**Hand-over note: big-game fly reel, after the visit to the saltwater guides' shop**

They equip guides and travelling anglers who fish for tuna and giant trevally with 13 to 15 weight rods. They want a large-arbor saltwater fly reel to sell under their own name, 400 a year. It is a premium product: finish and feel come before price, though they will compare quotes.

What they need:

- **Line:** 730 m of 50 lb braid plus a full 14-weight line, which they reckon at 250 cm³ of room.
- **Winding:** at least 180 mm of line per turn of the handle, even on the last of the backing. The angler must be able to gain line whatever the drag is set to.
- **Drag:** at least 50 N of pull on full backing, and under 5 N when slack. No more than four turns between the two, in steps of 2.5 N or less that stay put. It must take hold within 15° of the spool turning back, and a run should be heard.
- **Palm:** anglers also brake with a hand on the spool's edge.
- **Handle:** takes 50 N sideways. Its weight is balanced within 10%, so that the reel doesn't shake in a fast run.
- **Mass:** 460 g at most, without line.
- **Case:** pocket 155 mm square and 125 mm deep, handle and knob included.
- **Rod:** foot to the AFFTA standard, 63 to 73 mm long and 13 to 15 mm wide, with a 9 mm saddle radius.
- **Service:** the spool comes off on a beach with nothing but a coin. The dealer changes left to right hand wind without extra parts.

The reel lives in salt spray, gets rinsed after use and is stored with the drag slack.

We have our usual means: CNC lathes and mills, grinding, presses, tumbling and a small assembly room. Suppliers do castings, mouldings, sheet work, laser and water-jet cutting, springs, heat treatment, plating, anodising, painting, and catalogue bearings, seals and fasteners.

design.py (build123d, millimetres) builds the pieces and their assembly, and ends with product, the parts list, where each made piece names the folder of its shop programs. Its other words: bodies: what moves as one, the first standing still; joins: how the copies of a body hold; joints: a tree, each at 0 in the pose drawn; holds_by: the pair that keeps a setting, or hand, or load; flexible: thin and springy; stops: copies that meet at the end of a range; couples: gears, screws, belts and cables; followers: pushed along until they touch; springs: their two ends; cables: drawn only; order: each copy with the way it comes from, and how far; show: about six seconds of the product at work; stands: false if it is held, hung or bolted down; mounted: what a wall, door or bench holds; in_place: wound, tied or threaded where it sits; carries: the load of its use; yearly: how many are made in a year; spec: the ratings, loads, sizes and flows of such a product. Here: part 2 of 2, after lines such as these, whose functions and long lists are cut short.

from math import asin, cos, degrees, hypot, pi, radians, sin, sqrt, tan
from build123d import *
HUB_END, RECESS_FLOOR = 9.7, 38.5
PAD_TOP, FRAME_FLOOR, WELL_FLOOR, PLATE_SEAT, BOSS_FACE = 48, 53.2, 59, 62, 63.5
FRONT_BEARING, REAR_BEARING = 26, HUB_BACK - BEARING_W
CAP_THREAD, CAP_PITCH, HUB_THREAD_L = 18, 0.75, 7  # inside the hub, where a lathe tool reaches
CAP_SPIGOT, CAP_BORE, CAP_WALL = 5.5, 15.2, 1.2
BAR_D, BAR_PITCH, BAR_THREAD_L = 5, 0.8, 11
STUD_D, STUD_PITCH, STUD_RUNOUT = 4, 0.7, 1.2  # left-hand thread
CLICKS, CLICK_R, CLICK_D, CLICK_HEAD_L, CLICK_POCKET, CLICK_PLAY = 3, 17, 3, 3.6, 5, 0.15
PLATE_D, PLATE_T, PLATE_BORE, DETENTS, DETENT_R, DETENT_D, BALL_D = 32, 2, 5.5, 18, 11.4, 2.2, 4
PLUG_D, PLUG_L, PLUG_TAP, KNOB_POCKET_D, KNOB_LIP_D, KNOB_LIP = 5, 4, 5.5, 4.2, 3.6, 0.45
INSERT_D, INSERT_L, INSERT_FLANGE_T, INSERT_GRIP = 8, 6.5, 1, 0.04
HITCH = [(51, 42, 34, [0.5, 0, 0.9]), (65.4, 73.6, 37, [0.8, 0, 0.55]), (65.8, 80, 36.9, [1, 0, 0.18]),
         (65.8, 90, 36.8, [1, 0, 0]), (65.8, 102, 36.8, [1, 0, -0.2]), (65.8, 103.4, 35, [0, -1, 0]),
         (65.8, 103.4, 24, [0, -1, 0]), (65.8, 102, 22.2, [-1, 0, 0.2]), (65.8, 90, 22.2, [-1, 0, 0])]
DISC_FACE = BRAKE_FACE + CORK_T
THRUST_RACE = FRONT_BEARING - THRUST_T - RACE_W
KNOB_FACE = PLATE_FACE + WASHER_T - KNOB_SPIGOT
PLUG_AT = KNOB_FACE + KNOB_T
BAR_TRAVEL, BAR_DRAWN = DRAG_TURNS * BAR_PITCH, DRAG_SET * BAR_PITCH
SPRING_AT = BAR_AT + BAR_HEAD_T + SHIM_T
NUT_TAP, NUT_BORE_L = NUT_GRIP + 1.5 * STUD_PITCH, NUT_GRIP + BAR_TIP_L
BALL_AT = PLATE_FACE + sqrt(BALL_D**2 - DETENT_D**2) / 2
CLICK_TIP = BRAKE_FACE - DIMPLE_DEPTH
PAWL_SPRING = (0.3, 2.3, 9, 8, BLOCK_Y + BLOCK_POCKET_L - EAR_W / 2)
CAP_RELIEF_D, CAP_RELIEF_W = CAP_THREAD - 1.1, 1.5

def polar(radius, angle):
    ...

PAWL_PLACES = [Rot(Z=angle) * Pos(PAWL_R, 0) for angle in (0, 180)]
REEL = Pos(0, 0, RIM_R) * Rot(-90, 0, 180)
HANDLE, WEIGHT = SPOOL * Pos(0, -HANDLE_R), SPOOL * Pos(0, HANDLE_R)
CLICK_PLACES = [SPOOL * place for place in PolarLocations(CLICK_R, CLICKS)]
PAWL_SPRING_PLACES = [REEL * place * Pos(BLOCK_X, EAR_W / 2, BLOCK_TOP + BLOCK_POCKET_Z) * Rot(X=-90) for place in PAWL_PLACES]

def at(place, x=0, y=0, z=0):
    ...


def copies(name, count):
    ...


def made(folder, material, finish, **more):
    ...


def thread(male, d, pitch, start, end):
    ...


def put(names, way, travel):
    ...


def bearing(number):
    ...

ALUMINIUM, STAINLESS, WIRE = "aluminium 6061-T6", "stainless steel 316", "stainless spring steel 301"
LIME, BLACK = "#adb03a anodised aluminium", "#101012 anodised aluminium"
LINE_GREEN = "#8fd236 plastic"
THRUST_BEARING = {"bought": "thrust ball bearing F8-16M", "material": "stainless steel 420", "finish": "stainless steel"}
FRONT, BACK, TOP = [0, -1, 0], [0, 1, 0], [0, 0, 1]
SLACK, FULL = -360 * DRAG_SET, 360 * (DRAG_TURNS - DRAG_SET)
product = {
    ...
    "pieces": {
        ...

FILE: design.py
        "End cap": made("end_cap", ALUMINIUM, BLACK, threads=[
            thread(True, CAP_THREAD, CAP_PITCH, HUB_END + CAP_RELIEF_W, HUB_END + CAP_SPIGOT)]),
        "Knob washer": made("knob_washer", "PTFE", "white plastic"),
        "Drag knob": made("drag_knob", ALUMINIUM, BLACK),
        "Detent spring": made("detent_spring", WIRE, "stainless steel"),
        "Stop nut": made("stop_nut", STAINLESS, "stainless steel", threads=[thread(False, STUD_D, STUD_PITCH, 0, NUT_TAP)]),
        "Knob insert": made("knob_insert", "phosphor bronze", "bronze", threads=[thread(False, BAR_D, BAR_PITCH, 0, INSERT_L)]),

        # All screws are A4-70.
        "Foot screw": {"bought": "ISO10642 M3x6", "finish": "stainless steel"},
        "Plate screw": {"bought": "ISO10642 M2.5x8", "finish": "stainless steel"},
        "Block screw": {"bought": "ISO10642 M2.5x8", "finish": "stainless steel"},
        "Pawl screw": {"bought": "ISO10642 M2.5x8", "finish": "stainless steel"},
        "Name plate screw": {"bought": "ISO7380 M2.5x5", "finish": "stainless steel"},
        "Handle screw": {"bought": "ISO10642 M4x10", "finish": "stainless steel"},
        "Counterweight screw": {"bought": "ISO10642 M4x6", "finish": "stainless steel"},
        "Knob screw": {"bought": "ISO7380 M4x6", "finish": "stainless steel"},
        "Detent screw": {"bought": "ISO4026 M5x4", "finish": "stainless steel"},
        "Key pin": {"bought": "ISO2338 2x8", "finish": "stainless steel"},
        "Click clip": {"bought": "DIN6799 1.5", "finish": "stainless steel"},
        "Drag shim": {"bought": "shim ring DIN 988 8 x 14 x 0.5", "material": WIRE, "finish": "stainless steel"},
        "Thrust bearing shaft race": THRUST_BEARING,
        "Thrust bearing housing race": THRUST_BEARING,
        "Disc bearing inner ring": {"bought": "BEARING 6000", "finish": "stainless steel"},
        "Disc bearing outer ring": {"bought": "BEARING 6000", "finish": "stainless steel"},
        "Bearing inner ring": {"bought": "BEARING 688", "finish": "stainless steel"},
        "Bearing outer ring": {"bought": "BEARING 688", "finish": "stainless steel"},
        "Detent ball": {"bought": "BALL 4", "finish": "stainless steel"},
        "Snap ring": {"bought": "circlip DIN 471 10 x 1", "material": WIRE, "finish": "stainless steel", "flexible": True},
        "Backing": {"bought": "braided backing line 50 lb, 730 m", "material": "HDPE", "finish": LINE_GREEN, "grams": 75},
    },

    "bodies": {
        "frame": [],
        "disc": ["Ratchet disc-1", "Cork facing-1", "Disc bearing outer ring-1", *copies("Click spring", CLICKS)],
        "spool": ["Spool-1", "Backing-1", "Bearing outer ring-1", "Bearing outer ring-2", "End cap-1", "Handle seat-1",
                  "Handle axle-1", "Handle screw-1", "Knob screw-1", "Counterweight-1", "Counterweight screw-1",
                  "Thrust washer-1", "Thrust bearing housing race-1"],
        "handle": ["Handle knob-1"],
        "knob": ["Drag knob-1", "Knob insert-1", "Detent spring-1", "Detent screw-1"],
        "ball": ["Detent ball-1"],
        "bar": ["Draw bar-1", "Key pin-1", "Drag shim-1", "Stop nut-1"],
        **{f"pawl {k}": [f"Pawl-{k}"] for k in (1, 2)},
        **{f"click {k}": [f"Click pin-{k}", f"Click clip-{k}"] for k in (1, 2, 3)},
    },
    "joins": [
        ["Cork facing-1", "Ratchet disc-1", "glue"],
        ["Bearing outer ring-1", "Spool-1", "press"],
        ["Bearing outer ring-2", "Spool-1", "press"],
        ["Disc bearing outer ring-1", "Ratchet disc-1", "press"],
        ["Knob insert-1", "Drag knob-1", "press"],
        ["Key pin-1", "Draw bar-1", "press"],
        *[[f"Click clip-{k}", f"Click pin-{k}", "snap"] for k in (1, 2, 3)],
        ["Snap ring-1", "Main shaft-1", "snap"],
        ["Backing-1", "Spool-1", "linked"],  # knotted to the arbor and wound on
        ["Handle screw-1", "Handle axle-1", "glue"],
        ["Knob screw-1", "Handle axle-1", "glue"],
        ["Detent screw-1", "Drag knob-1", "glue"],
        ["Counterweight screw-1", "Counterweight-1", "glue"],
        *[[screw, "Main shaft-1", "glue"] for screw in copies("Plate screw", 3)],
        *[[screw, "Frame-1", "glue"] for name, count in (("Foot", 2), ("Pawl", 2), ("Block", 8), ("Name plate", 2))
          for screw in copies(f"{name} screw", count)],
    ],
    "joints": [
        {"name": "ratchet", "type": "hinge", "on": "frame", "moves": "disc", "at": at(REEL, z=DISC_FACE), "axis": FRONT},
        {"name": "spool", "type": "hinge", "on": "frame", "moves": "spool", "at": at(REEL, z=REAR_BEARING), "axis": FRONT,
         "holds_by": ["Cork facing-1", "Spool-1"]},
        {"name": "handle", "type": "hinge", "on": "spool", "moves": "handle", "at": at(HANDLE), "axis": FRONT},
        {"name": "drag", "type": "hinge", "on": "frame", "moves": "knob", "at": at(REEL, z=KNOB_FACE), "axis": FRONT,
         "range": [SLACK, FULL], "holds_by": ["Detent ball-1", "Detent plate-1"]},
        {"name": "draw", "type": "slide", "on": "frame", "moves": "bar", "at": at(REEL, z=FRONT_BEARING), "axis": BACK,
         "range": [-BAR_DRAWN, BAR_TRAVEL - BAR_DRAWN]},
        {"name": "detent", "type": "slide", "on": "knob", "moves": "ball", "at": at(REEL, DETENT_R, 0, BALL_AT), "axis": BACK,
         "range": [0, 0.5]},
        *[{"name": f"pawl {k}", "type": "hinge", "on": "frame", "moves": f"pawl {k}", "at": at(REEL * place, z=PAD_TOP), "axis": BACK,
           "range": [0, 14]} for k, place in enumerate(PAWL_PLACES, 1)],
        *[{"name": f"click {k}", "type": "slide", "on": "disc", "moves": f"click {k}", "at": at(place, z=DISC_FACE), "axis": BACK,
           "range": [0, 0.5]} for k, place in enumerate(CLICK_PLACES, 1)],
    ],
    "stops": [
        {"joint": "draw", "at": -BAR_DRAWN, "between": ["Stop nut-1", "Knob insert-1"]},
        {"joint": "draw", "at": BAR_TRAVEL - BAR_DRAWN, "between": ["Draw bar-1", "Main shaft-1"]},
    ],
    "couples": [{"follows": "draw", "drive": "drag", "ratio": BAR_PITCH / 360, "between": ["Draw bar-1", "Knob insert-1"]}],
    "followers": [
        {"joint": "detent", "between": ["Detent ball-1", "Detent plate-1"], "toward": -1},
        *[{"joint": f"pawl {k}", "between": [f"Pawl-{k}", "Ratchet disc-1"], "toward": -1} for k in (1, 2)],
        # The click pins ride over the dimples both ways and lock nothing.
        *[{"joint": f"click {k}", "between": [f"Click pin-{k}", "Spool-1"], "toward": -1} for k in (1, 2, 3)],
    ],

    "springs": [
        {"copy": "Drag spring-1", "from": ["bar", at(REEL, z=SPRING_AT)], "to": ["frame", at(REEL, z=THRUST_RACE)]},
        {"copy": "Detent spring-1", "from": ["ball", at(REEL, DETENT_R, 0, BALL_AT + BALL_D / 2)],
         "to": ["knob", at(REEL, DETENT_R, 0, PLUG_AT - PLUG_L)]},
        *[{"copy": f"Pawl spring-{k}", "from": [f"pawl {k}", at(place)], "to": ["frame", at(place, z=PAWL_SPRING[-1])]}
          for k, place in enumerate(PAWL_SPRING_PLACES, 1)],
        *[{"copy": f"Click spring-{k}", "from": [f"click {k}", at(place, z=CLICK_TIP + CLICK_HEAD_L)],
           "to": ["disc", at(place, z=DISC_FACE + CLICK_POCKET)]} for k, place in enumerate(CLICK_PLACES, 1)],
    ],
    "cables": [{"d": 0.7, "finish": LINE_GREEN, "through": [["frame", at(REEL, *polar(r, angle), z), way] for r, angle, z, way in HITCH]}],
    "order": [
        {"put": ["Frame-1"]},
        put("Main shaft-1", FRONT, 65),
        put("Detent plate-1", BACK, 10),
        put(copies("Plate screw", 3), BACK, 12),
        put("Foot-1", TOP, 10),
        put(copies("Foot screw", 2), TOP, 15),
        put("Name plate-1", BACK, 10),
        put(copies("Name plate screw", 2), BACK, 10),
        put(copies("Spring block", 4), FRONT, 50),
        put(copies("Block screw", 8), FRONT, 50),
        {"group": "disc", "steps": [
            {"put": ["Ratchet disc-1"]},
            put("Cork facing-1", FRONT, 10),
            put(["Disc bearing inner ring-1", "Disc bearing outer ring-1"], BACK, 15),
            put(copies("Click spring", CLICKS), FRONT, 15),
            put(copies("Click pin", CLICKS), FRONT, 15),
            *[put(f"Click clip-{k}", list(place.x_axis.direction), 5) for k, place in enumerate(CLICK_PLACES, 1)],
        ]},
        put("@disc", FRONT, 55),
        put("Snap ring-1", FRONT, 50),
        {"put": ["Pawl spring-1"], "path": [[0, 0, -5], [0, -50, 0]]},
        {"put": ["Pawl spring-2"], "path": [[0, 0, 5], [0, -50, 0]]},
        put(copies("Pawl", 2), FRONT, 50),
        put(copies("Pawl bushing", 2), FRONT, 50),
        put(copies("Pawl screw", 2), FRONT, 50),
        {"group": "spool", "steps": [
            {"put": ["Spool-1"]},
            put(bearing(1), FRONT, 30),
            put(bearing(2), BACK, 10),
            put(["Handle seat-1", "Counterweight-1"], FRONT, 10),
            put("Handle axle-1", FRONT, 10),
            {"put": ["Handle screw-1"], "path": [[0, 12, 0], [0, 0, -25]]},
            {"put": ["Counterweight screw-1"], "path": [[0, 12, 0], [0, 0, 25]]},
            put("Handle knob-1", FRONT, 20),
            put("Knob screw-1", FRONT, 30),
        ]},
        put("@spool", FRONT, 50),
        put("Thrust washer-1", FRONT, 30),
        put(["Thrust bearing housing race-1", "Thrust bearing shaft race-1"], FRONT, 30),
        put("Drag spring-1", FRONT, 30),
        {"group": "bar", "steps": [{"put": ["Draw bar-1"]}, put("Drag shim-1", BACK, 80), put("Key pin-1", [1, 0, 0], 10)]},
        put("@bar", FRONT, 85),
        put("End cap-1", FRONT, 20),
        put("Knob washer-1", BACK, 20),
        {"group": "knob", "steps": [{"put": ["Drag knob-1"]}, put("Knob insert-1", BACK, 20), put("Detent ball-1", BACK, 20),
                                    put("Detent spring-1", BACK, 20), put("Detent screw-1", BACK, 10)]},
        put("@knob", BACK, 20),
        put("Stop nut-1", BACK, 15),
        {"put": ["Backing-1"], "in_place": "wound"},
    ],
    "show": [
        {"move": {"spool": 720, "ratchet": 720, "handle": -720}, "seconds": 2.5},
        {"move": {"drag": FULL}, "seconds": 1.2},
        {"move": {"spool": -360}, "seconds": 2.3},
    ],
    "stands": False,
    "mounted": ["Foot-1"],
    # Full drag is 3 N m on graphited cork and 4.8 N m on dry, which is 150 N of line pull at the bare arbor.
    "carries": [{"on": ["Spool-1"], "newtons": 150, "way": [-1, 0, 0]}],
    "spec": {
        "grams": 530,  # with the backing
        "work": [{"drive": "drag", "by": "hand", "out": "draw", "travel": BAR_TRAVEL, "newtons": 465}],
        "loads": [{"on": "Handle knob-1", "newtons": 60, "way": [1, 0, 0]}, {"joint": "ratchet", "newton_metres": 4.8}],
    },
}
